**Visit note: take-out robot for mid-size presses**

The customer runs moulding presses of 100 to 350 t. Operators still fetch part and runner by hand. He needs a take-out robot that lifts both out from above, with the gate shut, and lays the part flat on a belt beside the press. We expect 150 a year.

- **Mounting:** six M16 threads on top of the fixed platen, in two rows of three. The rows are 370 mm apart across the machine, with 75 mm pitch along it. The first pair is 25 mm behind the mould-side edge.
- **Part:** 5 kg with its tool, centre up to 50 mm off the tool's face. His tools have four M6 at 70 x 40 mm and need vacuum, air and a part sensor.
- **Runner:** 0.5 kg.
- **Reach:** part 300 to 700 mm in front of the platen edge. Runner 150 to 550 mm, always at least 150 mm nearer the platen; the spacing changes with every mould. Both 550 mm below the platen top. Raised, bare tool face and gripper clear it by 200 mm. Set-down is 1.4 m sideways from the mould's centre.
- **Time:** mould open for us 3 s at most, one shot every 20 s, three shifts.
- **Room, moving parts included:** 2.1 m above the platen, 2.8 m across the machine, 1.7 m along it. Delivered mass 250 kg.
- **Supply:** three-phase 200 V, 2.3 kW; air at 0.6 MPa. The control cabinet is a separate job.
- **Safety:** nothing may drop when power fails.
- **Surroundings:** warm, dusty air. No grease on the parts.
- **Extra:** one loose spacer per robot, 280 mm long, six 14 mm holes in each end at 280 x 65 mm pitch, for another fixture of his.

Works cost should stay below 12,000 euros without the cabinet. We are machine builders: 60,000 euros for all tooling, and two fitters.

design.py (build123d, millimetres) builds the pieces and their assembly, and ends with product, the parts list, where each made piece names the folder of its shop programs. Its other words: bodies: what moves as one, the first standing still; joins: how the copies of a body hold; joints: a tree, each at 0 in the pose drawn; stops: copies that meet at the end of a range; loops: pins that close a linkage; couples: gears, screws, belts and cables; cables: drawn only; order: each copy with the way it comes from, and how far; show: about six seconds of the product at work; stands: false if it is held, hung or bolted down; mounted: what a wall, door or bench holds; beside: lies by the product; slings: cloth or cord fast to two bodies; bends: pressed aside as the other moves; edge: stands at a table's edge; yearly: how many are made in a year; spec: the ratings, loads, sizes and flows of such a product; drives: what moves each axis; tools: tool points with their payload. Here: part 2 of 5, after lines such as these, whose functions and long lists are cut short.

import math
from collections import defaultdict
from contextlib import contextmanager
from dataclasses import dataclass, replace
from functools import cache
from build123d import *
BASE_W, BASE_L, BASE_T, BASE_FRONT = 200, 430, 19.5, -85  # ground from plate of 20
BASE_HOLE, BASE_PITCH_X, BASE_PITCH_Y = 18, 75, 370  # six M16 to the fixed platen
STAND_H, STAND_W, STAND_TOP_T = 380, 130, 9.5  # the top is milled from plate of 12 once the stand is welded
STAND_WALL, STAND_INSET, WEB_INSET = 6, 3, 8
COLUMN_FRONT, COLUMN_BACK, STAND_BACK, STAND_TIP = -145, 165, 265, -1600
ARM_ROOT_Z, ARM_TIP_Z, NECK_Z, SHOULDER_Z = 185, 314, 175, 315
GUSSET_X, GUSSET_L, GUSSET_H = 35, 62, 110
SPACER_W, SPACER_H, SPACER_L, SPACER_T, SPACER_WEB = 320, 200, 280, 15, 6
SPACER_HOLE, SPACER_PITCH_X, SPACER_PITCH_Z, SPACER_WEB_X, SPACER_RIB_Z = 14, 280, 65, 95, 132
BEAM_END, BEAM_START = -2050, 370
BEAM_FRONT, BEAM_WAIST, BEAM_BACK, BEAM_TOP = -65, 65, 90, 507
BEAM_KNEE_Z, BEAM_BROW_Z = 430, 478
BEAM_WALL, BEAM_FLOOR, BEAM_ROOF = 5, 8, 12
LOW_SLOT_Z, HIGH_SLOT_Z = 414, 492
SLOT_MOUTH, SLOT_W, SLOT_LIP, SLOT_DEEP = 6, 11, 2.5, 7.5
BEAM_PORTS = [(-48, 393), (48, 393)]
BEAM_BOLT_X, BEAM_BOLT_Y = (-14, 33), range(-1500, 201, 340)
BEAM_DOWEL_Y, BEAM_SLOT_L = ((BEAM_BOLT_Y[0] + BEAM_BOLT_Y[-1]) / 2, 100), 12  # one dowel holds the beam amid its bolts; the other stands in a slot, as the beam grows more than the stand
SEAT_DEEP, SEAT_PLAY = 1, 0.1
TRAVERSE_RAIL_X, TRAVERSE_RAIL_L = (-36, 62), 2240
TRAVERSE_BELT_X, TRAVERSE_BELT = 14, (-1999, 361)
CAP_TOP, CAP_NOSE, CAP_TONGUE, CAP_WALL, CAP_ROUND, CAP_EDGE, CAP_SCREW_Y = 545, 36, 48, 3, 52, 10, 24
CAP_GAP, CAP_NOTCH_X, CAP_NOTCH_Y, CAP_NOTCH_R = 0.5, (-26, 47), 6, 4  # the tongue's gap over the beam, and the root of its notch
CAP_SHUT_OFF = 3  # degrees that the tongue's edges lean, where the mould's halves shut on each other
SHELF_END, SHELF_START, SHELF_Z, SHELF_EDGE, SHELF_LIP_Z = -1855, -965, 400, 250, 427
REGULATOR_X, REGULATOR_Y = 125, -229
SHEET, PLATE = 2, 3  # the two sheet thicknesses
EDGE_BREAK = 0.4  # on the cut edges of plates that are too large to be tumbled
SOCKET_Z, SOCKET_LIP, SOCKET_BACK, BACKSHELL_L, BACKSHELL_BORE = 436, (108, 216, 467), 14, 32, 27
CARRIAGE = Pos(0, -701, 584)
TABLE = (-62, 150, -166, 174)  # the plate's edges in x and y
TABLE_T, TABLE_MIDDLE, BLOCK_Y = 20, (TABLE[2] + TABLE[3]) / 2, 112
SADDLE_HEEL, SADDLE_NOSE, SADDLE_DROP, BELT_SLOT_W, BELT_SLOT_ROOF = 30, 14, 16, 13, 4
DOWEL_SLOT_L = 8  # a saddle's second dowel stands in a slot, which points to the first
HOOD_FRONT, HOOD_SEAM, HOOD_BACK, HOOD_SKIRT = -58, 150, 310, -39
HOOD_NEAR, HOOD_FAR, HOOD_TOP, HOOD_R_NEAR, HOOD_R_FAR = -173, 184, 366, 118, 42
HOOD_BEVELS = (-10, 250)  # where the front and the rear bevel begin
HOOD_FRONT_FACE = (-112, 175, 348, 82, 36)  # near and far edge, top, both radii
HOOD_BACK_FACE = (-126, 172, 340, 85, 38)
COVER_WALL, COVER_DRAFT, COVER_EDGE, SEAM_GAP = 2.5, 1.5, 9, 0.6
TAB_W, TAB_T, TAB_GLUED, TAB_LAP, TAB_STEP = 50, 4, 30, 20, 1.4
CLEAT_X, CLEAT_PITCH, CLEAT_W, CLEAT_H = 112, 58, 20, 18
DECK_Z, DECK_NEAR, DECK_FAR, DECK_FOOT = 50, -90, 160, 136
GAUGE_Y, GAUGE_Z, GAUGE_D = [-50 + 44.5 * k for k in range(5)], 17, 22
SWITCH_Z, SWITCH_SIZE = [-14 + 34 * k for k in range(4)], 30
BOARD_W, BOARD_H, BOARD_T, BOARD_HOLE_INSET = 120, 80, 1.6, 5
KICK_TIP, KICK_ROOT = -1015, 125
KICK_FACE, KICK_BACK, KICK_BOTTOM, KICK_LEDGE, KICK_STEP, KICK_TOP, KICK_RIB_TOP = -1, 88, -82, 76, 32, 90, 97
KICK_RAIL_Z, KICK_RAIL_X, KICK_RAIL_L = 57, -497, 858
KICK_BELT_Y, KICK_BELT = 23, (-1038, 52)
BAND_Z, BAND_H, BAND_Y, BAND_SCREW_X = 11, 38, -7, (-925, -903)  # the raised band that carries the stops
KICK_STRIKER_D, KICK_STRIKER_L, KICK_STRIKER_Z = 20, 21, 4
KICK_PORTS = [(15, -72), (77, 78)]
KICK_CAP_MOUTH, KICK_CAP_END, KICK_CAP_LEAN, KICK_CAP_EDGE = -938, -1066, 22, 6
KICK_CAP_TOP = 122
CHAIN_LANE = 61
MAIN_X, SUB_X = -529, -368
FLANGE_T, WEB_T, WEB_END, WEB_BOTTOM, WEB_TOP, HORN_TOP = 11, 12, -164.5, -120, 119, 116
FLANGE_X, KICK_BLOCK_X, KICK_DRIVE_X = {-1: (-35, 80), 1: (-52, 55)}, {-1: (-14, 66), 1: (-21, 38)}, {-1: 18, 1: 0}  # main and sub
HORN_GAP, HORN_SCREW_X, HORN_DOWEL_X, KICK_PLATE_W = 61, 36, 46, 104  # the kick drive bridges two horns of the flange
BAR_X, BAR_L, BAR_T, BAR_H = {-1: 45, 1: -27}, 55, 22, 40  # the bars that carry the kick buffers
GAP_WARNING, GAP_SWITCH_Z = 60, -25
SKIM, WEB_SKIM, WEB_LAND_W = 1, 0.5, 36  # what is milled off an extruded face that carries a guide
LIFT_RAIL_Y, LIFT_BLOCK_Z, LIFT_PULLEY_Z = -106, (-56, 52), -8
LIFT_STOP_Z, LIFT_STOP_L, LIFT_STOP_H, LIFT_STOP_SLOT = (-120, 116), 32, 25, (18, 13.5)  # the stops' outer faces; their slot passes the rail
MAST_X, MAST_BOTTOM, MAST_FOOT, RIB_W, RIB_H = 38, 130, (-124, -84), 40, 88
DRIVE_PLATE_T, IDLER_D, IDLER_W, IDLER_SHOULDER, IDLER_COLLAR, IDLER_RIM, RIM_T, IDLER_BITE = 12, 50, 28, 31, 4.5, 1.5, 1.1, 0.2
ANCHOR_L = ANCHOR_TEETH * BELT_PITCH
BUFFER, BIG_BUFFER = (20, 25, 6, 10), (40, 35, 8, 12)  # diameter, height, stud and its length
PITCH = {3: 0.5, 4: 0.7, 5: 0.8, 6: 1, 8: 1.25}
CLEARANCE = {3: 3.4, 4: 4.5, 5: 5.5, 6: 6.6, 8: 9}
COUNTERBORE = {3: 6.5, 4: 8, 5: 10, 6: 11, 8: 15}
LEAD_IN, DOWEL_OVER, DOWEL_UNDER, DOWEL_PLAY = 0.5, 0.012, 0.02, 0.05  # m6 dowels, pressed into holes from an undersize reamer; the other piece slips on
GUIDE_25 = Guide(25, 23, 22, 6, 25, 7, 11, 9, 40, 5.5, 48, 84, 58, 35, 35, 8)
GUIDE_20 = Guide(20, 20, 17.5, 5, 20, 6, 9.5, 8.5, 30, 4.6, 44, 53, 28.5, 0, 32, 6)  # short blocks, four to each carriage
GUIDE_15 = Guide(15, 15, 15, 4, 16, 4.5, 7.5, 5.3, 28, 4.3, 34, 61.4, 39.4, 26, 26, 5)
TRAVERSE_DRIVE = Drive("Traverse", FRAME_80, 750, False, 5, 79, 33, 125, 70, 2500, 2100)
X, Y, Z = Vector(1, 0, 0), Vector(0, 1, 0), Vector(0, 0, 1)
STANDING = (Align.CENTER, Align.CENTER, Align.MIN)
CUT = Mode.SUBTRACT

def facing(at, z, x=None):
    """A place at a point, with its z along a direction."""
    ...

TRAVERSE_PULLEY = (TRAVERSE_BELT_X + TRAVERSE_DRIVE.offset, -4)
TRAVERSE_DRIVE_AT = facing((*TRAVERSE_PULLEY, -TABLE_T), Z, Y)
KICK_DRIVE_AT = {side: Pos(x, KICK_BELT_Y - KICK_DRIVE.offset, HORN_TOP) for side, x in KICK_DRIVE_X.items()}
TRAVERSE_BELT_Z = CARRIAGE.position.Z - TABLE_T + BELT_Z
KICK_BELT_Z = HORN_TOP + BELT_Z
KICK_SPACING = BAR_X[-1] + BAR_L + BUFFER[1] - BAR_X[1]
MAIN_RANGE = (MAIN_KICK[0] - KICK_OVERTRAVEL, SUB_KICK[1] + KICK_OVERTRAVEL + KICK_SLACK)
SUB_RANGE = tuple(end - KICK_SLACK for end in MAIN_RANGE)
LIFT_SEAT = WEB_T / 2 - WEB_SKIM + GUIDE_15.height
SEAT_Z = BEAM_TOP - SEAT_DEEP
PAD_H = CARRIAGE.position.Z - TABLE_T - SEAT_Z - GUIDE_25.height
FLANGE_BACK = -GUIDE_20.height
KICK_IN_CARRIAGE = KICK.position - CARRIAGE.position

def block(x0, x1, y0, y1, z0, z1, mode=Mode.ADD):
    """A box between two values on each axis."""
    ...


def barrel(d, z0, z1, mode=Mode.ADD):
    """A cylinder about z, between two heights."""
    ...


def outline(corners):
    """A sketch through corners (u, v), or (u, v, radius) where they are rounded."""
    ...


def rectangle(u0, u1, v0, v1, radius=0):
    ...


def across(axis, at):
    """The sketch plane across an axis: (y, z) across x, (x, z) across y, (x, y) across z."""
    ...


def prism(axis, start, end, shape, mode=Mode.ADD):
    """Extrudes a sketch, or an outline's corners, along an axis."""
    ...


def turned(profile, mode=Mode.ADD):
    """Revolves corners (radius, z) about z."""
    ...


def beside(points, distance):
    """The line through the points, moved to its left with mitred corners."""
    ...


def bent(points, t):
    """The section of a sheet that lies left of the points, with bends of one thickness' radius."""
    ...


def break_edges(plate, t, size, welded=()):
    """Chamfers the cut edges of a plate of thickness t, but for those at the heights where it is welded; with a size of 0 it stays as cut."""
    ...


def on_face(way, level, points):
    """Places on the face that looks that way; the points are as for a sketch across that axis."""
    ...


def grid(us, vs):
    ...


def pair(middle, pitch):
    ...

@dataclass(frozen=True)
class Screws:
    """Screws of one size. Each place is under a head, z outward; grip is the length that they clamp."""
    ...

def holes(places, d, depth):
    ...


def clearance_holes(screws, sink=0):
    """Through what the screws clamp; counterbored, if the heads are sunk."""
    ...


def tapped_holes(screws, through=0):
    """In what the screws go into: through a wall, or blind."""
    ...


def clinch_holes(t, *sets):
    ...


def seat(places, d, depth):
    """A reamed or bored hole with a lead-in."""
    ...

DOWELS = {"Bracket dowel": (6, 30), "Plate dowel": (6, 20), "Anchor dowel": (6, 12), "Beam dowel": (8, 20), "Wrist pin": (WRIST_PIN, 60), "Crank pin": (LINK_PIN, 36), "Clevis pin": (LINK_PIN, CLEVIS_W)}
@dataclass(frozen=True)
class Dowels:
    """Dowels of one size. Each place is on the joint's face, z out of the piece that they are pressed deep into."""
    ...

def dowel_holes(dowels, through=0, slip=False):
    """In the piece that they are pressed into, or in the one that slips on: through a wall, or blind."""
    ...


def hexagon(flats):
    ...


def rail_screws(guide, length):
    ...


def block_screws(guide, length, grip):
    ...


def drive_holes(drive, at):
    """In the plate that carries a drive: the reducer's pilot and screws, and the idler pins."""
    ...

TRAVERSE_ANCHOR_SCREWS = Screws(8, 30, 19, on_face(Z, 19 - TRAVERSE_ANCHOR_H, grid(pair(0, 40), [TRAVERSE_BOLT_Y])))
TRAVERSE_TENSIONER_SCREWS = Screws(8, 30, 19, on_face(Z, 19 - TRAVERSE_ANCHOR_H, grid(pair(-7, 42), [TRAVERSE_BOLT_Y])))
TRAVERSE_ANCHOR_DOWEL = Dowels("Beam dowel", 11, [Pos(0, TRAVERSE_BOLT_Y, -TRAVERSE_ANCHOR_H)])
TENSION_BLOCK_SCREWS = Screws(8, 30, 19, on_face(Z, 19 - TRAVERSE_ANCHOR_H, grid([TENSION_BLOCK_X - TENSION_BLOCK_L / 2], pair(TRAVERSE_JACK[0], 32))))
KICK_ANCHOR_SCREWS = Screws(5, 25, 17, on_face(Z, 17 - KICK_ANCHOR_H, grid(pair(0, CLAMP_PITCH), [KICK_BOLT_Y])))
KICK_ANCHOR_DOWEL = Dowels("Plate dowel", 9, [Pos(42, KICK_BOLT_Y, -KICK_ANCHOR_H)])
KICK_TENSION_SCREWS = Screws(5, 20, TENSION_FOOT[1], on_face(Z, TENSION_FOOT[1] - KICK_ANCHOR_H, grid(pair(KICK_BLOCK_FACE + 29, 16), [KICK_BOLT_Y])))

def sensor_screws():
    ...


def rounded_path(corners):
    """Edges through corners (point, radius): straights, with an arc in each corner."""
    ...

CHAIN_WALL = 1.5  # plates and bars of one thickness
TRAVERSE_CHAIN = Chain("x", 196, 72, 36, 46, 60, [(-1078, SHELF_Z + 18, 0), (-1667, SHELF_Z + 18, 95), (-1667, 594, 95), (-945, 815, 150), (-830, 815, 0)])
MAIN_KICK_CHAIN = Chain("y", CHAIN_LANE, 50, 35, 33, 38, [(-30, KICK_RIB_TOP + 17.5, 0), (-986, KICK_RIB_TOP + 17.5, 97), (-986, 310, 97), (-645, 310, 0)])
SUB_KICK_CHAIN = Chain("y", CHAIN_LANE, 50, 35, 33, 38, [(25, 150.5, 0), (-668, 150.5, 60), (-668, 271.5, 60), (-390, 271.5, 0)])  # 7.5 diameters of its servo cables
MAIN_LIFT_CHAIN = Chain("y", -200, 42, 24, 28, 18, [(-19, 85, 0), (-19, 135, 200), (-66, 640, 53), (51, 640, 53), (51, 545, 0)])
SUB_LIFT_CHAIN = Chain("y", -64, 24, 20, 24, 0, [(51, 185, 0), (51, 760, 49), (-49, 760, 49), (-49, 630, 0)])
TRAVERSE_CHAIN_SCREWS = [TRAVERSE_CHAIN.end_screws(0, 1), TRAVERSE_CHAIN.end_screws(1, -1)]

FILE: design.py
MAIN_KICK_CHAIN_SCREWS = [MAIN_KICK_CHAIN.end_screws(0, 1), MAIN_KICK_CHAIN.end_screws(1, 1)]  # its moving end hangs under the mast's flange, clear of the sub chain
SUB_KICK_CHAIN_SCREWS = [SUB_KICK_CHAIN.end_screws(0, 1), SUB_KICK_CHAIN.end_screws(1, -1)]
MAIN_LIFT_CHAIN_SCREWS = [MAIN_LIFT_CHAIN.end_screws(0, -1), MAIN_LIFT_CHAIN.end_screws(1, 1)]
SUB_LIFT_CHAIN_SCREWS = [SUB_LIFT_CHAIN.end_screws(0, 1), SUB_LIFT_CHAIN.end_screws(1, 1)]


def make_chain(chain, screws):
    """The links' side plates and cross bars, as the chain lies."""
    path = Wire(rounded_path([((u, v), r) for u, v, r in chain.path]))
    count = round(path.length / chain.pitch)
    pins = [tuple(path.position_at(k / count))[:2] for k in range(count + 1)]
    band = lambda half: beside(pins, half) + beside(pins, -half)[::-1]
    links = [Location(tuple((Vector(a) + Vector(b)) / 2), math.degrees(math.atan2(b[1] - a[1], b[0] - a[0]))) for a, b in zip(pins, pins[1:])]
    with BuildSketch() as windows:
        with Locations(*links[1:-1]):
            Rectangle(0.55 * chain.pitch, chain.height + 2)
    with BuildSketch() as pivots:
        with Locations(*pins[1:-1]):
            Circle(0.12 * chain.height)
    with BuildPart() as links_part:
        prism(chain.axis, *pair(chain.lane, chain.width), band(chain.height / 2))
        prism(chain.axis, *pair(chain.lane, chain.width - 2 * CHAIN_WALL), band(chain.height / 2 - CHAIN_WALL), CUT)
        prism(chain.axis, *pair(chain.lane, 0.76 * chain.width), windows.sketch, CUT)
        prism(chain.axis, *pair(chain.lane, chain.width), pivots.sketch, CUT)
        for end in screws:
            clearance_holes(end, sink=chain.height)
    return links_part.part


# ---------------------------------------------------------------- stand and traverse beam

BASE_HOLES = on_face(Z, BASE_T, grid([BASE_FRONT + BASE_W / 2 + k * BASE_PITCH_X for k in (-1, 0, 1)], pair(0, BASE_PITCH_Y)))
SPACER_HOLES = on_face(-Y, 0, grid(pair(0, SPACER_PITCH_X), [SPACER_H / 2 + k * SPACER_PITCH_Z for k in (-1, 0, 1)]))
STAND_UNDER = STAND_H - STAND_TOP_T
STAND_INNER = STAND_W / 2 - STAND_INSET - STAND_WALL
BEAM_BOLTS = Screws(8, 20, BEAM_FLOOR, on_face(Z, STAND_H + BEAM_FLOOR, grid(BEAM_BOLT_X, BEAM_BOLT_Y)))
TRAVERSE_RAILS = [facing((x, (BEAM_END + BEAM_START) / 2, SEAT_Z), Z, Y) for x in TRAVERSE_RAIL_X]
TRAVERSE_BLOCKS = [facing((x, y, SEAT_Z - CARRIAGE.position.Z), Z, Y) for x, y in grid(TRAVERSE_RAIL_X, pair(TABLE_MIDDLE, 2 * BLOCK_Y))]
TRAVERSE_ANCHORS = [facing((TRAVERSE_BELT_X, y, TRAVERSE_BELT_Z), Z, Y) for y in (TRAVERSE_BELT[0] + ANCHOR_L / 2, TRAVERSE_BELT[1] - ANCHOR_L / 2)]
BEAM_DOWELS = Dowels("Beam dowel", STAND_TOP_T, on_face(Z, STAND_H, [(BEAM_BOLT_X[0], y) for y in BEAM_DOWEL_Y]))
SHELF_SCREWS = Screws(5, 10, PLATE + SLOT_LIP, on_face(X, BEAM_WAIST + PLATE, [(SHELF_END + 30 + 230 * k, LOW_SLOT_Z) for k in range(5)]), button=True)
REGULATOR_SCREWS = Screws(5, 10, PLATE + SLOT_LIP, on_face(X, BEAM_WAIST + PLATE, [(y, LOW_SLOT_Z) for y in pair(REGULATOR_Y, 64)]), button=True)
DOG_SCREWS = Screws(5, 10, PLATE + SLOT_LIP, on_face(X, BEAM_BACK + PLATE, [(-10, HIGH_SLOT_Z), (10, HIGH_SLOT_Z)]), button=True)
CAPS = {-1: Pos(0, BEAM_END, 0), 1: Pos(0, BEAM_START, 0)}
EARTH_SCREW = Screws(5, 8, 1.6, [Pos(0, 0, 1.6)], button=True)
SHELF_EARTH = facing((92, SHELF_START - 150, SHELF_Z), Z, Y)
SHELF_NUTS = [TRAVERSE_CHAIN_SCREWS[0], EARTH_SCREW.at(SHELF_EARTH)]


def stud(m=4):
    """A standoff's own stud."""
    return Screws(m, 6, 0, [Pos()])


def cap_screws(way):
    return Screws(5, 16, CAP_WALL, on_face(Y * way, way * CAP_WALL, BEAM_PORTS))


def cap_posts(way):
    return [Pos(x, -way * CAP_SCREW_Y, SEAT_Z) for x in TRAVERSE_RAIL_X]


def cap_top_screws(way):
    return Screws(4, 10, CAP_WALL, [p * Pos(0, 0, CAP_TOP - SEAT_Z) for p in cap_posts(way)], button=True)


def make_base_plate(edge=EDGE_BREAK):
    with BuildPart() as base:
        prism("z", 0, BASE_T, rectangle(BASE_FRONT, BASE_FRONT + BASE_W, *pair(0, BASE_L), 4))
        holes(BASE_HOLES, BASE_HOLE, BASE_T)
        break_edges(base, BASE_T, edge)
    return base.part


def make_stand_side(edge=EDGE_BREAK):
    with BuildPart() as side:
        prism("x", 0, STAND_WALL, [(COLUMN_FRONT, BASE_T), (COLUMN_BACK + 3, BASE_T), (COLUMN_BACK, BASE_T + 25, 60), (COLUMN_BACK, NECK_Z, 150), (STAND_BACK, SHOULDER_Z, 70),
                                   (STAND_BACK, STAND_UNDER), (STAND_TIP, STAND_UNDER), (STAND_TIP, ARM_TIP_Z, 6), (COLUMN_FRONT, ARM_ROOT_Z, 55)])
        break_edges(side, STAND_WALL, edge, welded=(BASE_T, STAND_UNDER))
    return side.part


def make_stand_belly():
    """The column's front web, the bracket's underside and its tip, in one strip."""
    front, tip = COLUMN_FRONT + WEB_INSET, STAND_TIP + 1
    with BuildPart() as belly:
        prism("x", -STAND_INNER, STAND_INNER, bent([(tip, STAND_UNDER), (tip, ARM_TIP_Z + 2), (front, ARM_ROOT_Z + 2), (front, BASE_T)], STAND_WALL))
    return belly.part


def make_stand_back():
    with BuildPart() as back:
        column, top = COLUMN_BACK - WEB_INSET, STAND_BACK - WEB_INSET
        prism("x", -STAND_INNER, STAND_INNER, bent([(column, BASE_T), (column, NECK_Z + 4), (top, SHOULDER_Z + 4), (top, STAND_UNDER)], STAND_WALL))
        holes(on_face(Y, column, [(0, BASE_T + 14)]), 7, STAND_WALL)  # vents the closed weldment
    return back.part


def make_stand_top(edge=EDGE_BREAK):
    with BuildPart() as top:
        block(*pair(0, STAND_W), STAND_TIP, STAND_BACK, STAND_UNDER, STAND_H)
        break_edges(top, STAND_TOP_T, edge)
        tapped_holes(BEAM_BOLTS, through=STAND_TOP_T)
        dowel_holes(BEAM_DOWELS, through=STAND_TOP_T)
    return top.part


def make_gusset():
    with BuildPart() as gusset:
        prism("x", 0, STAND_WALL, [(0, 0), (-GUSSET_L, 0), (-GUSSET_L, 6), (-6, GUSSET_H), (0, GUSSET_H)])
    return gusset.part


def make_spacer_plate(edge=EDGE_BREAK):
    with BuildPart() as plate:
        prism("y", 0, SPACER_T, rectangle(*pair(0, SPACER_W), 0, SPACER_H, 2))
        holes(SPACER_HOLES, SPACER_HOLE, SPACER_T)
        break_edges(plate, SPACER_T, edge)
    return plate.part


def make_spacer_web():
    with BuildPart() as web:
        block(*pair(0, SPACER_WEB), SPACER_T, SPACER_L - SPACER_T, 8, SPACER_H - 8)
    return web.part


def make_spacer_rib():
    with BuildPart() as rib:
        block(0, SPACER_W / 2 - SPACER_WEB_X - 10, *pair(0, SPACER_L - 2 * SPACER_T), *pair(0, SPACER_WEB))
    return rib.part


def t_slot(x, z):
    """Corners of a slot for M5 nuts, upward along a face that looks to +x."""
    low = [(x, z - SLOT_MOUTH / 2), (x - SLOT_LIP, z - SLOT_MOUTH / 2), (x - SLOT_LIP, z - SLOT_W / 2), (x - SLOT_DEEP, z - SLOT_W / 2)]
    return low + [(u, 2 * z - v) for u, v in low[::-1]]


def screw_ports(section, ports):
    """A section with bosses round ports at the core size of M5."""
    with BuildSketch() as ported:
        add(section)
        with Locations(*ports):
            Circle(6)
            Circle((5 - PITCH[5]) / 2, mode=CUT)
    return ported.sketch


@cache
def beam_section():
    floor, roof, front = STAND_H + BEAM_FLOOR, BEAM_TOP - BEAM_ROOF, BEAM_FRONT + BEAM_WALL
    low, high = BEAM_WAIST - SLOT_DEEP - 4, BEAM_BACK - SLOT_DEEP - 4
    with BuildSketch() as section:
        add(outline([(BEAM_FRONT, STAND_H, 2), (BEAM_WAIST, STAND_H, 2), *t_slot(BEAM_WAIST, LOW_SLOT_Z), (BEAM_WAIST, BEAM_KNEE_Z, 6), (BEAM_BACK, BEAM_BROW_Z, 6),
                     *t_slot(BEAM_BACK, HIGH_SLOT_Z), (BEAM_BACK, BEAM_TOP, 2), (BEAM_FRONT, BEAM_TOP, 9)]))
        add(outline([(front, floor, 14), (low, floor, 8), (low, LOW_SLOT_Z + 10, 3), (BEAM_WAIST - BEAM_WALL, BEAM_KNEE_Z + 2, 3), (high, BEAM_BROW_Z - 9, 6), (high, roof, 3), (front, roof, 5)]), mode=CUT)
    return screw_ports(section.sketch, BEAM_PORTS)


def make_traverse_beam():
    hole, slot = BEAM_DOWELS.places
    with BuildPart() as beam:
        prism("y", BEAM_END, BEAM_START, beam_section())
        for x in TRAVERSE_RAIL_X:
            block(*pair(x, GUIDE_25.rail_w + SEAT_PLAY), BEAM_END, BEAM_START, SEAT_Z, BEAM_TOP, CUT)
        tapped_holes(rail_screws(GUIDE_25, TRAVERSE_RAIL_L).at(*TRAVERSE_RAILS), through=BEAM_ROOF)
        clearance_holes(BEAM_BOLTS)
        holes([p * Pos(0, 0, BEAM_TOP - STAND_H - BEAM_FLOOR) for p in BEAM_BOLTS.places], COUNTERBORE[8], BEAM_ROOF)  # for the bolts and their key
        dowel_holes(replace(BEAM_DOWELS, places=[hole]), through=BEAM_FLOOR, slip=True)
        with BuildSketch(slot):
            SlotOverall(BEAM_SLOT_L, DOWELS[BEAM_DOWELS.name][0] + DOWEL_PLAY, rotation=90)
        extrude(amount=BEAM_FLOOR, mode=CUT)
        chamfer(beam.faces().sort_by(Axis.Z)[0].inner_wires().sort_by_distance(slot.position)[0].edges(), LEAD_IN)
        free, root = TRAVERSE_ANCHORS
        for screws in (TRAVERSE_TENSIONER_SCREWS.at(free), TENSION_BLOCK_SCREWS.at(free), TRAVERSE_ANCHOR_SCREWS.at(root)):
            tapped_holes(screws, through=BEAM_ROOF)
        dowel_holes(TRAVERSE_ANCHOR_DOWEL.at(root), through=BEAM_ROOF)
        for way, at in CAPS.items():
            tapped_holes(stud().at(*[at * p for p in cap_posts(way)]), through=BEAM_ROOF)
            tapped_holes(cap_screws(way).at(at), through=15)
    return beam.part


@cache
def beam_cap_body(way, wall=0):
    """The cap's outside, or its inside if wall is given; y = 0 is the beam's end."""
    section = outline([(BEAM_FRONT + wall, STAND_H + wall, CAP_EDGE + 3 - wall), (BEAM_WAIST - wall, STAND_H + wall, CAP_EDGE + 3 - wall), (BEAM_WAIST - wall, BEAM_KNEE_Z + wall / 4, 15 + wall),
                       (BEAM_BACK - wall, BEAM_BROW_Z + wall / 4, 15 - wall), (BEAM_BACK - wall, CAP_TOP + 5 - wall), (BEAM_FRONT + wall, CAP_TOP + 5 - wall)])
    rise = lambda y: math.tan(math.radians(0.7)) * y  # draft
    nose, back = CAP_NOSE - wall, CAP_TONGUE + 5
    with BuildPart() as body:
        loft([across("y", way * y) * offset(section, -rise(y), kind=Kind.INTERSECTION, mode=Mode.PRIVATE) for y in (-back, CAP_NOSE + 2)], ruled=True)
        top = lambda y: CAP_TOP - wall - rise(y + CAP_SCREW_Y)
        prism("x", -100, 100, [(-way * back, 370), (way * nose, 370), (way * nose, top(nose), CAP_ROUND - wall), (-way * back, top(-back))], Mode.INTERSECT)
        crown = [face for face in body.faces() if face.normal_at().Y * way > 0.5 or face.normal_at().Z > 0.5]
        fillet([e for e in Shell(crown).edges() if sum(e in face.edges() for face in crown) == 1 and way * e.center().Y > 0.1 - back], CAP_EDGE - wall)
    return body.part


def beam_cap_recesses(way):
    """What the cavity's steel forms: screw wells and the window of the jack screw."""
    with BuildPart() as recesses:
        extrude(facing((8, way * 2, 523), Y * way) * outline(rectangle(-18, 18, -11, 11, 10)), amount=CAP_NOSE, taper=-1)
        add(beam_cap_body(way, CAP_WALL), mode=CUT)  # the window's steel ends on the core's crown
        with Locations(*cap_screws(way).places):
            Cone(4.7, 5.2, CAP_NOSE, align=STANDING)
            barrel(CLEARANCE[5], -CAP_WALL, 0)
    return recesses.part


def beam_cap_steps(way):
    """What the core's steel forms, out to the mould's sides: the room under the tongue, and the notch round the belt's anchor."""
    reach, (left, right), under = 2 * CAP_TONGUE, CAP_NOTCH_X, BEAM_TOP + CAP_GAP
    lean, root, far = reach * math.tan(math.radians(CAP_SHUT_OFF)), -way * CAP_NOTCH_Y, -way * (CAP_NOTCH_Y + reach)
    with BuildPart() as steps:
        prism("x", BEAM_FRONT - reach, BEAM_BACK + reach, [(0, STAND_H - reach), (0, under), (-way * reach, under + lean), (-way * reach, STAND_H - reach)])
        prism("z", STAND_H, CAP_TOP + reach, [(left, root, CAP_NOTCH_R), (right, root, CAP_NOTCH_R), (right + lean, far), (left - lean, far)])
    return steps.part


def make_beam_cap(way, drilled=True):
    with BuildPart() as wells:
        with Locations(*[p * Pos(0, 0, -CAP_WALL) for p in cap_screws(way).places]):
            Cone(6.7, 7.2, CAP_NOSE, align=STANDING)
        add(beam_cap_body(way, CAP_WALL / 2), mode=Mode.INTERSECT)
    with BuildPart() as cap:
        add(beam_cap_body(way))
        add(beam_cap_body(way, CAP_WALL), mode=CUT)
        add(wells.part)
        block(-100, 100, -way * CAP_TONGUE, -way * 100, 370, 600, CUT)
        add(beam_cap_steps(way), mode=CUT)
        add(beam_cap_recesses(way), mode=CUT)
        if drilled:
            holes([p * Pos(0, 0, 1) for p in cap_top_screws(way).places], CLEARANCE[4], CAP_WALL + 2)
    return cap.part


@dataclass(frozen=True)
class Socket:
    """A keyed round socket with a square flange: its place along the shelf's lip, the flange and its screws, and the threads in front and behind."""

    x: float
    flange: float
    holes: float
    screw: int
    front: float
    back: float
    pitch: float

    @property
    def place(self):
        return facing((self.x, SHELF_START, SOCKET_Z), Y)

    @property
    def screws(self):
        return Screws(self.screw, 8, 3, on_face(Z, 3, grid(*[pair(0, self.holes)] * 2)), button=True)


SOCKETS = {"Power": Socket(186, 57.2, 44.45, 4, 50.8, 47.6, 1.6), "Signal": Socket(132, 40, 31.8, 3, 34.9, 31, 1.4)}  # MIL-DTL-5015, shell 32, and MIL-DTL-26482, shell 22


def make_chain_shelf(edge=EDGE_BREAK):
    left, right, top = SOCKET_LIP
    with BuildPart() as shelf:
        prism("y", SHELF_END, SHELF_START - 10, bent([(BEAM_WAIST, SHELF_LIP_Z), (BEAM_WAIST, SHELF_Z - PLATE), (SHELF_EDGE, SHELF_Z - PLATE)], PLATE))
        prism("x", left, right, bent([(SHELF_START - 12, SHELF_Z - PLATE), (SHELF_START, SHELF_Z - PLATE), (SHELF_START, top)], PLATE))  # carries the sockets
        break_edges(shelf, PLATE, edge)
        for socket in SOCKETS.values():
            holes([socket.place], socket.back + 0.5, PLATE)
            tapped_holes(socket.screws.at(socket.place), through=PLATE)
        clearance_holes(SHELF_SCREWS)
        clinch_holes(PLATE, *SHELF_NUTS)
    return shelf.part


def make_socket(socket):
    with BuildPart() as shell:
        prism("z", 0, 3, rectangle(*pair(0, socket.flange), *pair(0, socket.flange), 4))
        barrel(socket.back, -SOCKET_BACK, 0)
        barrel(socket.front, 3, 20)
        barrel(socket.front - 4, 8, 20, CUT)
        block(-1.5, 1.5, socket.front / 2 - 4, socket.front / 2 - 1.5, 8, 20)
        clearance_holes(socket.screws)
    return shell.part


def make_backshell(socket):
    """Screwed on behind a socket: it encloses the stripped cores, and its gland grips the cables' jackets."""
    r, mouth, end = socket.back / 2, -PLATE - 2, -SOCKET_BACK - BACKSHELL_L
    with BuildPart() as backshell:
        turned([(r, mouth), (r + 2.5, mouth), (r + 2.5, end + 14), (18, end + 10), (18, end, 1), (BACKSHELL_BORE / 2, end), (BACKSHELL_BORE / 2, end + 12), (r - 1.5, end + 16), (r - 1.5, -SOCKET_BACK), (r, -SOCKET_BACK)])
    return backshell.part


def make_regulator_bracket():
    with BuildPart() as bracket:
        prism("y", *pair(REGULATOR_Y, 84), bent([(BEAM_WAIST, SHELF_LIP_Z), (BEAM_WAIST, SHELF_Z - PLATE), (REGULATOR_X + 30, SHELF_Z - PLATE)], PLATE))
        prism("z", 390, 440, [(BEAM_WAIST, REGULATOR_Y - 42), (90, REGULATOR_Y - 42), (REGULATOR_X + 30, REGULATOR_Y - 26, 14), (REGULATOR_X + 30, REGULATOR_Y + 26, 14), (90, REGULATOR_Y + 42), (BEAM_WAIST, REGULATOR_Y + 42)], Mode.INTERSECT)
        holes([Pos(REGULATOR_X, REGULATOR_Y, SHELF_Z)], 36.5, PLATE)
        clearance_holes(REGULATOR_SCREWS)
    return bracket.part


def make_regulator():
    """Filter-regulator's bonnet, knob and bowl; z = 0 lies under its bracket."""
    with BuildPart() as regulator:
        turned([(0, 66), (16, 66, 3), (17, 22), (15, 20), (15, 14), (18, 14), (18, 0), (29, 0, 4), (31, -20), (20, -20), (20, -81), (27, -81), (26, -152, 12), (8, -160), (7, -179), (0, -179)])
        with Locations((0, 0, -120)):
            with PolarLocations(27, 6):
                Box(4, 6, 44, mode=CUT)  # sight slits in the bowl's guard
    return regulator.part


def make_regulator_body():
    """Its die-cast body, with gauge, outlet and inlet cock."""
    with BuildPart() as body:
        barrel(66, -81, -20)
        fillet(body.edges().filter_by(GeomType.CIRCLE), 4)
        for way, d, length in ((X, 26, 44), (-Y, 20, 48), (Y, 20, 62)):
            with Locations(facing((0, 0, -42), way)):
                barrel(d, 0, length)
        block(9, 14, 48, 58, -92, -34)
        barrel(40, -81, -20, CUT)
    return body.part


def make_regulator_nut():
    with BuildPart() as nut:
        prism("z", PLATE, PLATE + 8, hexagon(44))
        barrel(36, 0, 20, CUT)
    return nut.part


def make_zone_dog():
    """The carriage's switch sees it while the arms stand over the mould."""
    with BuildPart() as dog:
        prism("x", BEAM_BACK, BEAM_BACK + PLATE, rectangle(-54, 54, HIGH_SLOT_Z - 8, 526, 2))
        clearance_holes(DOG_SCREWS)
    return dog.part


# ---------------------------------------------------------------- traverse carriage

PAD_SCREWS = block_screws(GUIDE_25, 35, 28)
RAILS_MIDDLE, RAILS_APART = sum(TRAVERSE_RAIL_X) / 2, TRAVERSE_RAIL_X[1] - TRAVERSE_RAIL_X[0]
SADDLES = [facing((RAILS_MIDDLE, TABLE_MIDDLE + way * BLOCK_Y, SEAT_Z - CARRIAGE.position.Z), Z, Y * way) for way in (-1, 1)]
SADDLE_BLOCKS = [Pos(0, y, 0) for y in pair(0, RAILS_APART)]
SADDLE_DOWELS = Dowels("Bracket dowel", 15, [p * Pos(0, 0, GUIDE_25.height + PAD_H) * Rot(180, 0, 0) for p in SADDLE_BLOCKS])
FOOT_H, FOOT_NEAR, FOOT_FAR, BRACKET_X = KICK_IN_CARRIAGE.Z + KICK_BOTTOM, 40, 158, (-52, KICK_ROOT)
UPRIGHT_FACE = KICK_IN_CARRIAGE.Y + KICK_FACE
UPRIGHT_T, UPRIGHT_TOP, BRACKET_BOLT_X = 20, 190, (-36, 12, 113)
FOOT_NEAR_SCREWS = Screws(8, 50, FOOT_H, on_face(Z, FOOT_H, [(x, FOOT_NEAR + 9) for x in BRACKET_BOLT_X]))
FOOT_FAR_SCREWS = Screws(8, 40, FOOT_H - 9, on_face(Z, FOOT_H - 9, [(x, FOOT_FAR - 12) for x in BRACKET_BOLT_X]))
FOOT_DOWELS = Dowels("Bracket dowel", 15, on_face(Z, 0, [(-12, FOOT_NEAR + 9), (35, FOOT_FAR - 12)]))
ROOT_SCREWS = Screws(8, 30, UPRIGHT_T, on_face(-Y, KICK_FACE - UPRIGHT_T, grid(BRACKET_BOLT_X, [KICK_RAIL_Z]) + grid((-36, 0, 33), [-KICK_RAIL_Z])))
DRAFT = math.tan(math.radians(COVER_DRAFT))
CLEATS = [Pos(CLEAT_X, y + s * (COVER_WALL + DRAFT * (HOOD_SEAM - CLEAT_X)), 0) * Rot(0, 0, turn - s * COVER_DRAFT) for y, s, turn in ((HOOD_NEAR, 1, 0), (HOOD_FAR, -1, 180))]
CLEAT_SCREWS = Screws(4, 25, CLEAT_H, on_face(Z, CLEAT_H, [(x, 14) for x in pair(0, 30)]))
HOOD_FRONT_SCREWS = Screws(4, 10, COVER_WALL, on_face(-Y, -COVER_WALL, [(x, CLEAT_H / 2) for x in pair(0, CLEAT_PITCH)]), button=True)
DECK_BACK = HOOD_BACK - COVER_WALL
HOOD_BACK_SCREWS = Screws(4, 8, COVER_WALL, on_face(X, HOOD_BACK, [(-80, 20), (152, 20)]), button=True)
DECK_SCREWS = Screws(5, 12, SHEET, on_face(Z, SHEET, [(DECK_FOOT + 6, y) for y in (-66, 20, 140)]))
POST_SCREWS = Screws(4, 8, PLATE, on_face(-X, HOOD_SEAM - PLATE, grid((-80, -52), (18, 34))), button=True)
GAUGES = [Pos(DECK_BACK - SHEET, y, DECK_Z - SHEET) for y in GAUGE_Y]
GAUGE_SCREWS = Screws(3, 8, SHEET, on_face(Z, SHEET, [(-29.5, -9), (-29.5, 9)]), button=True)
BEVEL_WAY = Vector(HOOD_BACK - HOOD_BEVELS[1], HOOD_BACK_FACE[0] - HOOD_NEAR - DRAFT * (HOOD_BEVELS[1] - HOOD_SEAM)).normalized()
BEVEL_OUT = BEVEL_WAY.cross(Z)
BEVEL_MIDDLE = Vector(HOOD_BACK, HOOD_BACK_FACE[0]) - BEVEL_WAY * 36
SWITCH_DEPTH = 24
SWITCH_BASE = BEVEL_MIDDLE - BEVEL_OUT * (COVER_WALL + 0.5 + SWITCH_DEPTH)
SWITCHES = [facing(SWITCH_BASE + Z * z, BEVEL_OUT, BEVEL_WAY) for z in SWITCH_Z]
SWITCH_SCREWS = Screws(3, 8, SHEET, on_face(-Z, -SHEET, [(-10, -10), (10, 10)]), button=True)
MANIFOLD_AT, EJECTOR_AT = Pos(225, 85, DECK_Z), Pos(222, -10, DECK_Z)
MANIFOLD_INLET, VALVE_PITCH, VALVE_PORTS, EJECTOR_PORTS = (0, -54.5), 19, (-20, -4), (-18, 0)
GAUGE_PORTS, GAUGE_TAP, MANIFOLD_TAP, EJECTOR_TAP = [(-13, -7.5), (-13, 7.5)], (-34, 0, -20), (14, -54.5), (0, -9, 30)  # in and out; the taps lead to the pressure switches
GAUGE_SLIDE, PORT_WINDOW = 6.5, rectangle(-24, -8.5, -12, 12, 4.5)  # a regulator is lifted into the deck, and then slid back into its wall
MANIFOLD_SCREWS = Screws(4, 25, 20, on_face(Z, 20, grid(pair(0, 50), pair(0, 112))))
EJECTOR_SCREWS = Screws(4, 10, 5, on_face(Z, 5, [(-38, 0), (38, 0)]))
DECK_EARTH = facing((172, -72, DECK_Z), Z, Y)
DECK_NUTS = [HOOD_BACK_SCREWS, POST_SCREWS, MANIFOLD_SCREWS.at(MANIFOLD_AT), EJECTOR_SCREWS.at(EJECTOR_AT), EARTH_SCREW.at(DECK_EARTH)]
CHAIN_POST_NUTS = [TRAVERSE_CHAIN_SCREWS[1].seen_from(CARRIAGE)]
SEAM_TABS = [facing(Vector(HOOD_SEAM, y, z) + inward * COVER_WALL, (inward - X * DRAFT).normalized(), (X + inward * DRAFT).normalized()) for y, z, inward in ((HOOD_NEAR, 100, Y), (HOOD_FAR, 200, -Y), (50, HOOD_TOP, -Z))]
BEAM_WINDOW, CHAIN_NOTCH, CHAIN_NOTCH_DEEP = rectangle(64, 171, -30, 304, 12), rectangle(-188, -149, 204, 278, 10.5), 88
SWITCH_WINDOW = rectangle(*pair(BEVEL_MIDDLE.Y + 1, 23), SWITCH_Z[0] - 17, 140, 6.5)
BOARD_POST_L = 10
BOARD_AT = facing((HOOD_SEAM + BOARD_POST_L, -80, 120), X, Y)
BOARD_HOLES = grid(pair(0, BOARD_W - 2 * BOARD_HOLE_INSET), pair(0, BOARD_H - 2 * BOARD_HOLE_INSET))
BOARD_SCREWS = Screws(3, 8, BOARD_T, on_face(Z, BOARD_T, BOARD_HOLES), button=True)
SENSORS = ("zone", "main raised", "gap", "wrist up", "wrist down", "part", "sub raised", "gripper shut")
BOARD_PLUGS = {"trunk": (8, 29), "valves": (20, -30), "pressure": (-40, -28), **{name: (-49 + 14 * k, 12) for k, name in enumerate(SENSORS)}}
BOARD_POSTS = [BOARD_AT * Pos(x, y, -BOARD_POST_L) for x, y in BOARD_HOLES]
ZONE_Y = -64
ZONE_POST = (BEAM_BACK + PLATE + 11, BEAM_BACK + PLATE + 23, *pair(ZONE_Y, 18))  # its edges in x and y
ZONE_POST_SCREWS = Screws(4, 30, TABLE_T, on_face(Z, 0, grid([ZONE_POST[0] + 6], pair(ZONE_Y, 10))))
ZONE_LEAD = Pos(ZONE_POST[0] - 4, ZONE_Y, 0)
ZONE_SWITCH = facing((ZONE_POST[0], ZONE_Y, -82), -X, Z)


def make_carriage_plate():
    with BuildPart() as plate:
        prism("z", -TABLE_T, 0, rectangle(*TABLE, 3))
        break_edges(plate, TABLE_T, EDGE_BREAK)
        prism("z", DRIVE_PLATE_T - TABLE_T, 0, rectangle(18, TRAVERSE_PULLEY[0] + 43, *pair(TRAVERSE_PULLEY[1], 94), 8), CUT)
        drive_holes(TRAVERSE_DRIVE, TRAVERSE_DRIVE_AT)
        clearance_holes(PAD_SCREWS.at(*TRAVERSE_BLOCKS), sink=TABLE_T)
        clearance_holes(ZONE_POST_SCREWS)
        holes([ZONE_LEAD], 6.6, TABLE_T)  # for the zone switch's lead
        for screws in (FOOT_NEAR_SCREWS, FOOT_FAR_SCREWS, DECK_SCREWS):
            tapped_holes(screws, through=TABLE_T)
        tapped_holes(CLEAT_SCREWS.at(*CLEATS))
        for dowels in (FOOT_DOWELS, SADDLE_DOWELS.at(*SADDLES)):
            dowel_holes(dowels, through=TABLE_T)
    return plate.part

@cache
def make_block_pad():
    """A saddle over two guide blocks, which lifts the plate over the belt; its nose meets the buffer. It is pressed on one dowel and clocked by the other. z = 0 is the rails' seat."""
    nose, low, top = TABLE[3] - TABLE_MIDDLE - BLOCK_Y, GUIDE_25.height, GUIDE_25.height + PAD_H
    sides, dowel = pair(0, RAILS_APART + GUIDE_25.width), DOWELS[SADDLE_DOWELS.name][0]
    hole, slot = (p * Pos(0, 0, top) for p in SADDLE_BLOCKS)
    with BuildPart() as pad:
        block(-SADDLE_HEEL, nose, *sides, low, top)
        block(nose - SADDLE_NOSE, nose, *sides, low - SADDLE_DROP, low)
        block(-SADDLE_HEEL, nose, *pair(0, BELT_SLOT_W), 0, top - BELT_SLOT_ROOF, CUT)
        clearance_holes(PAD_SCREWS.at(*SADDLE_BLOCKS))
        with BuildSketch(slot):
            SlotOverall(DOWEL_SLOT_L, dowel + DOWEL_PLAY, rotation=90)
        extrude(amount=-PAD_H, mode=CUT)
        chamfer(pad.faces().sort_by(Axis.Z)[-1].inner_wires().sort_by_distance(slot.position)[0].edges(), LEAD_IN)
        seat([hole], dowel - DOWEL_UNDER, PAD_H)
    return pad.part


@cache
def kick_bracket_section(stock=0):
    """As extruded, it has stock under its foot and on the face that squares the kick beam."""
    back, face, band = UPRIGHT_FACE - UPRIGHT_T, UPRIGHT_FACE + stock, KICK_IN_CARRIAGE.Z + BAND_Z
    corner = [(UPRIGHT_FACE - 1, FOOT_H, 1), (UPRIGHT_FACE - 1, FOOT_H + 8), (face, FOOT_H + 8)]  # room for the cutter
    relief = [(face, band - 25), (UPRIGHT_FACE, band - 25), (UPRIGHT_FACE - 7, band - 20), (UPRIGHT_FACE - 7, band + 20), (UPRIGHT_FACE, band + 25), (face, band + 25)]  # over the beam's band
    return outline([(FOOT_NEAR, -stock), (FOOT_FAR, -stock), (FOOT_FAR, FOOT_H, 1), *corner, *dict.fromkeys(relief), (face, UPRIGHT_TOP), (back, UPRIGHT_TOP, 4), (back, FOOT_H, 3), (FOOT_NEAR, FOOT_H, 2)])


def make_kick_bracket():
    with BuildPart() as bracket:
        prism("x", *BRACKET_X, kick_bracket_section())
        clearance_holes(FOOT_NEAR_SCREWS)
        clearance_holes(FOOT_FAR_SCREWS, sink=9)
        clearance_holes(ROOT_SCREWS.at(Pos(KICK_IN_CARRIAGE)))
        dowel_holes(FOOT_DOWELS, through=FOOT_H, slip=True)
    return bracket.part


def make_cleat():
    """The front hood is screwed to its face y = 0."""
    with BuildPart() as cleat:
        block(*pair(0, CLEAT_PITCH + 14), 0, CLEAT_W, 0, CLEAT_H)
        clearance_holes(CLEAT_SCREWS)
        tapped_holes(HOOD_FRONT_SCREWS)
    return cleat.part


def make_zone_post():
    with BuildPart() as post:
        block(*ZONE_POST, -66, -TABLE_T)
        tapped_holes(ZONE_POST_SCREWS)
        tapped_holes(sensor_screws().at(ZONE_SWITCH), through=12)
    return post.part


def make_deck():
    """Carries valves, ejector and gauges under the rear hood."""
    with BuildPart() as deck:
        prism("y", DECK_NEAR, DECK_FAR, bent([(DECK_FOOT, 0), (HOOD_SEAM + SHEET, 0), (HOOD_SEAM + SHEET, DECK_Z - SHEET), (DECK_BACK - SHEET, DECK_Z - SHEET), (DECK_BACK - SHEET, HOOD_SKIRT + 8)], SHEET))
        holes(on_face(X, DECK_BACK, [(y, GAUGE_Z) for y in GAUGE_Y]), GAUGE_D + 1, SHEET)
        for screws in (DECK_SCREWS, GAUGE_SCREWS.at(*GAUGES)):
            clearance_holes(screws)
        for at in GAUGES:
            extrude(at * outline(PORT_WINDOW), amount=SHEET, mode=CUT)
        clinch_holes(SHEET, *DECK_NUTS)
    return deck.part


def make_chain_post():
    """Takes the traverse chain's moving end and the junction board."""
    top = TRAVERSE_CHAIN.path[-1][1] - TRAVERSE_CHAIN.height / 2 - CARRIAGE.position.Z
    with BuildPart() as post:
        prism("y", -162, -15, bent([(234, top), (HOOD_SEAM - PLATE, top), (HOOD_SEAM - PLATE, 8)], PLATE))
        prism("x", 140, 240, [(-92, 8, 2), (-44, 8, 2), (-44, 60, 5), (-15, 70, 3), (-15, 170, 3), (-118, 195, 5), (-118, top + 5), (-162, top + 5), (-162, 70, 3), (-92, 55, 5)], Mode.INTERSECT)
        clearance_holes(POST_SCREWS)
        clinch_holes(PLATE, *CHAIN_POST_NUTS)
        holes(BOARD_POSTS, 3, PLATE)
    return post.part


def make_switch_panel():
    """Holds the pressure switches behind the hood's bevel."""
    inner = DECK_BACK - SHEET
    corner = SWITCH_BASE + BEVEL_WAY * ((inner - SWITCH_BASE.X) / BEVEL_WAY.X)
    with BuildPart() as panel:
        prism("z", SWITCH_Z[0] - 16, SWITCH_Z[-1] + 16, bent([tuple(SWITCH_BASE - BEVEL_WAY * 18)[:2], tuple(corner)[:2], (inner, -71)], SHEET))
        start = corner - BEVEL_WAY * 14
        with Locations(facing(start + Z * 12, Z, BEVEL_WAY)):
            block(0, 60, -10, 40, 0, 120, CUT)
        clearance_holes(SWITCH_SCREWS.at(*SWITCHES))
        holes(SWITCHES, 12, SHEET)
    return panel.part


@cache
def make_pressure_switch():
    """z = 0 is its back."""
    with BuildPart() as switch:
        prism("z", 0, SWITCH_DEPTH, rectangle(*pair(0, SWITCH_SIZE), *pair(0, SWITCH_SIZE), 2))
        barrel(11, -8, 0)  # air port and plug
        block(-11, 11, -1, 11, SWITCH_DEPTH - 0.6, SWITCH_DEPTH, CUT)  # display
        holes(on_face(Z, SWITCH_DEPTH, [(x, -8) for x in (-8, 0, 8)]), 5, 0.6)  # keys
        tapped_holes(SWITCH_SCREWS, through=8)
    return switch.part


@cache
def make_gauge_regulator():
    """A miniature regulator with its gauge; z = 0 lies under the deck, x = 0 on the deck's back wall."""
    with BuildPart() as regulator:
        block(-34, -4, -15, 15, -50, 0)
        with Locations(facing((-4, 0, GAUGE_Z - DECK_Z + SHEET), X)):
            barrel(GAUGE_D, 0, 10)
            barrel(GAUGE_D - 4, 8.5, 10, CUT)
            barrel(5, 8.5, 9.5)
        with Locations((-19, 0, 0)):
            barrel(22, -75, -50)
            barrel(16, -100, -75)
        with Locations(*GAUGE_PORTS):
            barrel(8, 0, 14)
        with Locations(facing(GAUGE_TAP, -X)):
            barrel(8, 0, 8)
        tapped_holes(GAUGE_SCREWS, through=8)
    return regulator.part


def make_valve_manifold():
    """Five double-solenoid valves on a common base; the first two have one port, the others two."""
    with BuildPart() as manifold:
        block(-32, 32, -62, 62, 0, 20)
        with Locations(*[(0, VALVE_PITCH * k, 0) for k in range(-2, 3)]):
            block(-30, 22, -8.5, 8.5, 20, 44)
            for x in (22, -56):
                block(x, x + 26, -7.5, 7.5, 22, 48)  # coils with their plugs
        with Locations(*[(x, VALVE_PITCH * k) for k in range(-2, 3) for x in VALVE_PORTS[k < 0:]]):
            barrel(11, 44, 56)  # push-in ports
        with Locations(MANIFOLD_INLET):
            barrel(15, 20, 36)
        with Locations(MANIFOLD_TAP):
            barrel(8, 20, 32)
        clearance_holes(MANIFOLD_SCREWS)
    return manifold.part


def make_ejector():
    with BuildPart() as ejector:
        block(-44, 44, -9, 9, 0, 5)
        block(-30, 30, -9, 9, 5, 50)
        for x, d in zip(EJECTOR_PORTS, (11, 15)):  # air in, and vacuum
            with Locations((x, 0, 0)):
                barrel(d, 50, 60)
        with Locations((19, 0, 0)):
            barrel(16, 50, 78)  # silencer
        with Locations(facing(EJECTOR_TAP, -Y)):
            barrel(8, 0, 8)
        clearance_holes(EJECTOR_SCREWS)
    return ejector.part


def make_junction_board():
    with BuildPart() as board:
        block(*pair(0, BOARD_W), *pair(0, BOARD_H), 0, BOARD_T)
        holes(BOARD_SCREWS.places, 3.2, BOARD_T)
    return board.part


@cache
def hood_section(x, near, far, top, r_near, r_far, inset):
    bottom = HOOD_SKIRT - 15
    return across("x", x) * outline([(near + inset, bottom), (far - inset, bottom), (far - inset, top - inset, r_far - inset), (near + inset, top - inset, r_near - inset)])


@cache
def hood_body(way, wall=0, past=0):
    """The outside of the front (-1) or rear (1) hood, or its inside if wall is given; past the seam for the tool."""
    full = (HOOD_NEAR, HOOD_FAR, HOOD_TOP, HOOD_R_NEAR, HOOD_R_FAR)
    bevel, end, face = (HOOD_BEVELS[0], HOOD_FRONT, HOOD_FRONT_FACE) if way < 0 else (HOOD_BEVELS[1], HOOD_BACK, HOOD_BACK_FACE)
    drafted = lambda x: hood_section(x, *full, wall + DRAFT * way * (x - HOOD_SEAM))
    with BuildPart() as body:
        loft([drafted(HOOD_SEAM - way * past), drafted(bevel - way * 0.3 * wall), hood_section(end - way * wall, face[0] - 0.2 * wall, *face[1:], 0.7 * wall)], ruled=True)
        for x, radius in ((bevel - way * 0.3 * wall, 20), (end - way * wall, COVER_EDGE - 2)):
            crease = [e for e in body.edges() if abs(e.bounding_box().min.X - x) < 0.01 and abs(e.bounding_box().max.X - x) < 0.01 and e.center().Z > 0]
            fillet(crease, radius - wall)
        if way < 0:  # a ledge squares the bevel over the plate's corner
            edge = lambda x: HOOD_NEAR + DRAFT * (HOOD_SEAM - x) + wall + 0.1
            with BuildPart() as ledge:
                prism("z", HOOD_SKIRT - 15, 22 - wall, [(end + wall + 0.1, edge(end), 7 - wall), (20, edge(20)), (20, -80), (end + wall + 0.1, -80)])
                fillet(ledge.edges().group_by(Axis.Z)[-1], 4 - wall)
    return body.part


def make_front_hood():
    with BuildPart() as hood:
        add(hood_body(-1))
        add(hood_body(-1, COVER_WALL, 2), mode=CUT)
        block(-100, 200, -200, 200, -100, SEAM_GAP, CUT)
        block(HOOD_SEAM - SEAM_GAP, 200, -200, 200, -100, 400, CUT)
        prism("x", HOOD_FRONT - 1, HOOD_FRONT + 12, BEAM_WINDOW, CUT)
        holes([p * Pos(0, 0, 1) for p in HOOD_FRONT_SCREWS.at(*CLEATS).places], CLEARANCE[4], COVER_WALL + 2)
    return hood.part


@cache
def make_seam_tab():
    """Glued inside the rear hood's rim; its step laps under the front hood."""
    with BuildPart() as tab:
        prism("y", *pair(0, TAB_W), [(TAB_GLUED, 0), (TAB_GLUED, TAB_T), (-TAB_LAP, TAB_T), (-TAB_LAP, TAB_STEP), (1, TAB_STEP), (1, 0)])
    return tab.part


def make_rear_hood():
    with BuildPart() as hood:
        add(hood_body(1))
        add(hood_body(1, COVER_WALL, 2), mode=CUT)
        block(100, 400, -200, 200, -100, HOOD_SKIRT, CUT)
        prism("x", HOOD_SEAM, HOOD_SEAM + CHAIN_NOTCH_DEEP, CHAIN_NOTCH, CUT)
        holes(on_face(X, HOOD_BACK, [(y, GAUGE_Z) for y in GAUGE_Y]), GAUGE_D + 2, COVER_WALL)
        clearance_holes(HOOD_BACK_SCREWS)
        prism("x", HOOD_BEVELS[1] + 5, HOOD_BACK, SWITCH_WINDOW, CUT)
    return hood.part


# ---------------------------------------------------------------- kick beam

KICK_RAILS = [facing((KICK_RAIL_X, 0, z), -Y, X) for z in pair(0, 2 * KICK_RAIL_Z)]
KICK_ANCHORS = [Pos(x, KICK_BELT_Y, KICK_BELT_Z) for x in (KICK_BELT[0] + ANCHOR_L / 2, KICK_BELT[1] - ANCHOR_L / 2)]
KICK_REACH = (MAIN_X + MAIN_RANGE[0] + BAR_X[-1], SUB_X + SUB_RANGE[1] + BAR_X[1] + BAR_L)  # of the carriages' bars
KICK_STRIKERS = on_face(-Y, BAND_Y, [(x + way * (BUFFER[1] + KICK_STRIKER_D / 2), KICK_STRIKER_Z) for x, way in zip(KICK_REACH, (-1, 1))])
KICK_STRIKER_SCREW = Screws(8, 25, KICK_STRIKER_L - 8, [Pos(0, 0, KICK_STRIKER_L - 8)])
BAND_SCREWS = Screws(5, 8, 0, on_face(-Y, BAND_Y, grid(BAND_SCREW_X, [KICK_STRIKER_Z])), button=True)  # they shut two spare threads
KICK_CAP_SCREWS = Screws(5, 16, CAP_WALL, on_face(-X, KICK_TIP - CAP_WALL, KICK_PORTS))
KICK_SEATS = [rectangle(KICK_TIP - 30, KICK_RAIL_X + KICK_RAIL_L / 2 + 12, *pair(z, GUIDE_20.rail_w + SEAT_PLAY), 9) for z in pair(0, 2 * KICK_RAIL_Z)]
CAP_RELIEF = rectangle(KICK_TIP - 30, KICK_CAP_MOUTH + 3, KICK_STEP - 12, KICK_BACK + 30)  # the ribs end before the cap
CHAIN_POST_L = 36
CHAIN_POSTS = [p * Pos(0, 0, -CHAIN_WALL - CHAIN_POST_L) for p in SUB_KICK_CHAIN_SCREWS[0].places]


@cache
def kick_beam_section():
    ribs = [p for y in pair(CHAIN_LANE, -38) for p in ((y + 5, KICK_TOP), (y + 5, KICK_RIB_TOP, 1), (y - 5, KICK_RIB_TOP, 1), (y - 5, KICK_TOP))]  # the chains lie on them
    low, high = pair(BAND_Z, BAND_H)
    with BuildSketch() as section:
        add(outline([(KICK_FACE, KICK_BOTTOM, 1.5), (KICK_BACK, KICK_BOTTOM, 3), (KICK_BACK, KICK_TOP, 1), *ribs, (KICK_STEP, KICK_TOP, 1), (KICK_STEP, KICK_LEDGE, 0.5), (KICK_FACE, KICK_LEDGE, 1),
                     (KICK_FACE, high + 4), (BAND_Y, high, 2), (BAND_Y, low, 2), (KICK_FACE, low - 4)]))
        add(outline([(10, KICK_BOTTOM + 5, 8), (KICK_BACK - 4, KICK_BOTTOM + 5, 4), (KICK_BACK - 4, KICK_TOP - 5, 12), (KICK_STEP + 5, KICK_TOP - 5, 3), (KICK_STEP + 5, KICK_LEDGE - 9, 3), (10, KICK_LEDGE - 9, 2),
                     (10, high + 4, 3), (3, high - 2, 3), (3, low + 2, 3), (10, low - 4, 3)]), mode=CUT)
    return screw_ports(section.sketch, KICK_PORTS)


def make_kick_beam():
    with BuildPart() as beam:
        prism("x", KICK_TIP, KICK_ROOT, kick_beam_section())
        for rail_seat in KICK_SEATS:
            prism("y", KICK_FACE, 0, rail_seat, CUT)
        prism("z", KICK_TOP, KICK_RIB_TOP, CAP_RELIEF, CUT)
        tapped_holes(rail_screws(GUIDE_20, KICK_RAIL_L).at(*KICK_RAILS), through=10)
        tapped_holes(ROOT_SCREWS, through=11)
        for screws in (KICK_STRIKER_SCREW.at(*KICK_STRIKERS), BAND_SCREWS):
            tapped_holes(screws, through=10)
        for screws in (KICK_ANCHOR_SCREWS.at(*KICK_ANCHORS), KICK_TENSION_SCREWS.at(KICK_ANCHORS[1])):
            tapped_holes(screws, through=9)
        dowel_holes(KICK_ANCHOR_DOWEL.at(KICK_ANCHORS[0]), through=9)
        for screws in (MAIN_KICK_CHAIN_SCREWS[0], stud().at(*CHAIN_POSTS)):
            tapped_holes(screws)
        tapped_holes(KICK_CAP_SCREWS, through=15)
    return beam.part


def make_edge_strip():
    """Self-adhesive rubber along the beam's lower edge."""
    with BuildPart() as strip:
        block(KICK_CAP_MOUTH + 1, HOOD_FRONT, KICK_FACE - 2, KICK_FACE, KICK_BOTTOM + 1, KICK_BOTTOM + 13)
    return strip.part


@cache
def kick_cap_body(wall=0):
    """The cap's outside, or its inside if wall is given."""
    section = outline([(-17, -88, 12), (94, -88, 10), (94, 96, 10), (36, 96, 2), (36, KICK_CAP_TOP, 8), (-17, KICK_CAP_TOP, 16)])
    inset = lambda x: wall + math.tan(math.radians(0.6)) * (KICK_CAP_MOUTH - x)
    end = KICK_CAP_END + wall
    with BuildPart() as body:
        loft([across("x", x) * offset(section, -inset(x), kind=Kind.INTERSECTION, mode=Mode.PRIVATE) for x in (KICK_CAP_MOUTH + wall, KICK_CAP_END - 2)], ruled=True)
        prism("y", -50, 150, [(-900, -120), (end + 12, -120), (end, -45, 200), (end + KICK_CAP_LEAN, 140), (-900, 140)], Mode.INTERSECT)
        tip = [face for face in body.faces() if face.normal_at().X < -0.5]
        fillet([e for e in Shell(tip).edges() if sum(e in face.edges() for face in tip) == 1], KICK_CAP_EDGE - wall)
    return body.part


def kick_cap_recesses():
    with BuildPart() as recesses:
        with Locations(*KICK_CAP_SCREWS.places):
            Cone(4.7, 5.4, 60, align=STANDING)
            barrel(CLEARANCE[5], -CAP_WALL, 0)
    return recesses.part


def make_kick_cap():
    with BuildPart() as wells:
        with Locations(*[p * Pos(0, 0, -CAP_WALL) for p in KICK_CAP_SCREWS.places]):
            Cone(6.7, 7.4, 63, align=STANDING)
        add(kick_cap_body(CAP_WALL / 2), mode=Mode.INTERSECT)
    with BuildPart() as cap:
        add(kick_cap_body())
        add(kick_cap_body(CAP_WALL), mode=CUT)
        add(wells.part)
        add(kick_cap_recesses(), mode=CUT)
    return cap.part


# ---------------------------------------------------------------- kick carriages; side -1 is the main one, 1 the sub one, and points away from the arm

KICK_BLOCK_SCREWS = block_screws(GUIDE_20, 16, FLANGE_T)
LIFT_BLOCK_SCREWS = block_screws(GUIDE_15, 16, WEB_T - WEB_SKIM)
LIFT_STOP_SCREWS = Screws(8, 20, WEB_T - WEB_SKIM, on_face(Z, LIFT_SEAT + WEB_T / 2, grid(pair(0, LIFT_STOP_L / 2), [0])))
LIFT_PLATE_FRONT = WEB_END - DRIVE_PLATE_T
HORN_Y = FLANGE_BACK - FLANGE_T / 2 - KICK_DRIVE_AT[1].position.Y
KICK_PLATE_SCREWS = Screws(5, 25, DRIVE_PLATE_T, on_face(Z, DRIVE_PLATE_T, grid(pair(0, 2 * HORN_SCREW_X), [HORN_Y])))
KICK_PLATE_DOWELS = Dowels("Plate dowel", 10, on_face(Z, 0, grid(pair(0, 2 * HORN_DOWEL_X), [HORN_Y])))
RIB_Y = sum(MAST_FOOT) / 2
MAST_SCREWS = Screws(6, 16, PLATE, on_face(Z, WEB_TOP + PLATE, grid([0], pair(RIB_Y, 24))))
MAIN_PLATE_SCREWS = Screws(6, 25, DRIVE_PLATE_T, on_face(-Y, LIFT_PLATE_FRONT, [(0, -42)]))
MAIN_BRACKET_SCREWS = Screws(6, 25, DRIVE_PLATE_T + PLATE, on_face(-Y, LIFT_PLATE_FRONT - PLATE, [(0, -4), (0, 28)]), button=True)
SUB_PLATE_SCREWS = Screws(6, 25, DRIVE_PLATE_T, on_face(-Y, LIFT_PLATE_FRONT, grid([0], pair(LIFT_PULLEY_Z, 192))))
LIFT_PLATE_DOWELS = {side: Dowels("Plate dowel", 10, on_face(-Y, WEB_END, grid([0], heights))) for side, heights in ((-1, (-28, 14)), (1, pair(LIFT_PULLEY_Z, 166)))}
BAR_SCREWS = Screws(6, 25, BAR_T - 7, on_face(Y, BAR_T - 7, grid([10], pair(0, 24))))
BAR_ENDS = [facing((x, BAR_T / 2, 0), X * way) for x, way in ((0, -1), (BAR_L, 1))]
GAP_SWITCH = facing((FLANGE_X[-1][1], FLANGE_BACK, GAP_SWITCH_Z), Y, -X)
GAP_DOG_TIP = FLANGE_X[-1][1] - 6 - KICK_SPACING - GAP_WARNING
GAP_DOG_POSTS = on_face(Y, FLANGE_BACK, grid((-42, -22), [GAP_SWITCH_Z]))
GAP_DOG_SCREWS = Screws(3, 8, SHEET, [p * Pos(0, 0, BOARD_POST_L + SHEET) for p in GAP_DOG_POSTS], button=True)
FLANGE_TOP, PULLEY_ROOM = KICK_RAIL_Z + GUIDE_20.width / 2, -80
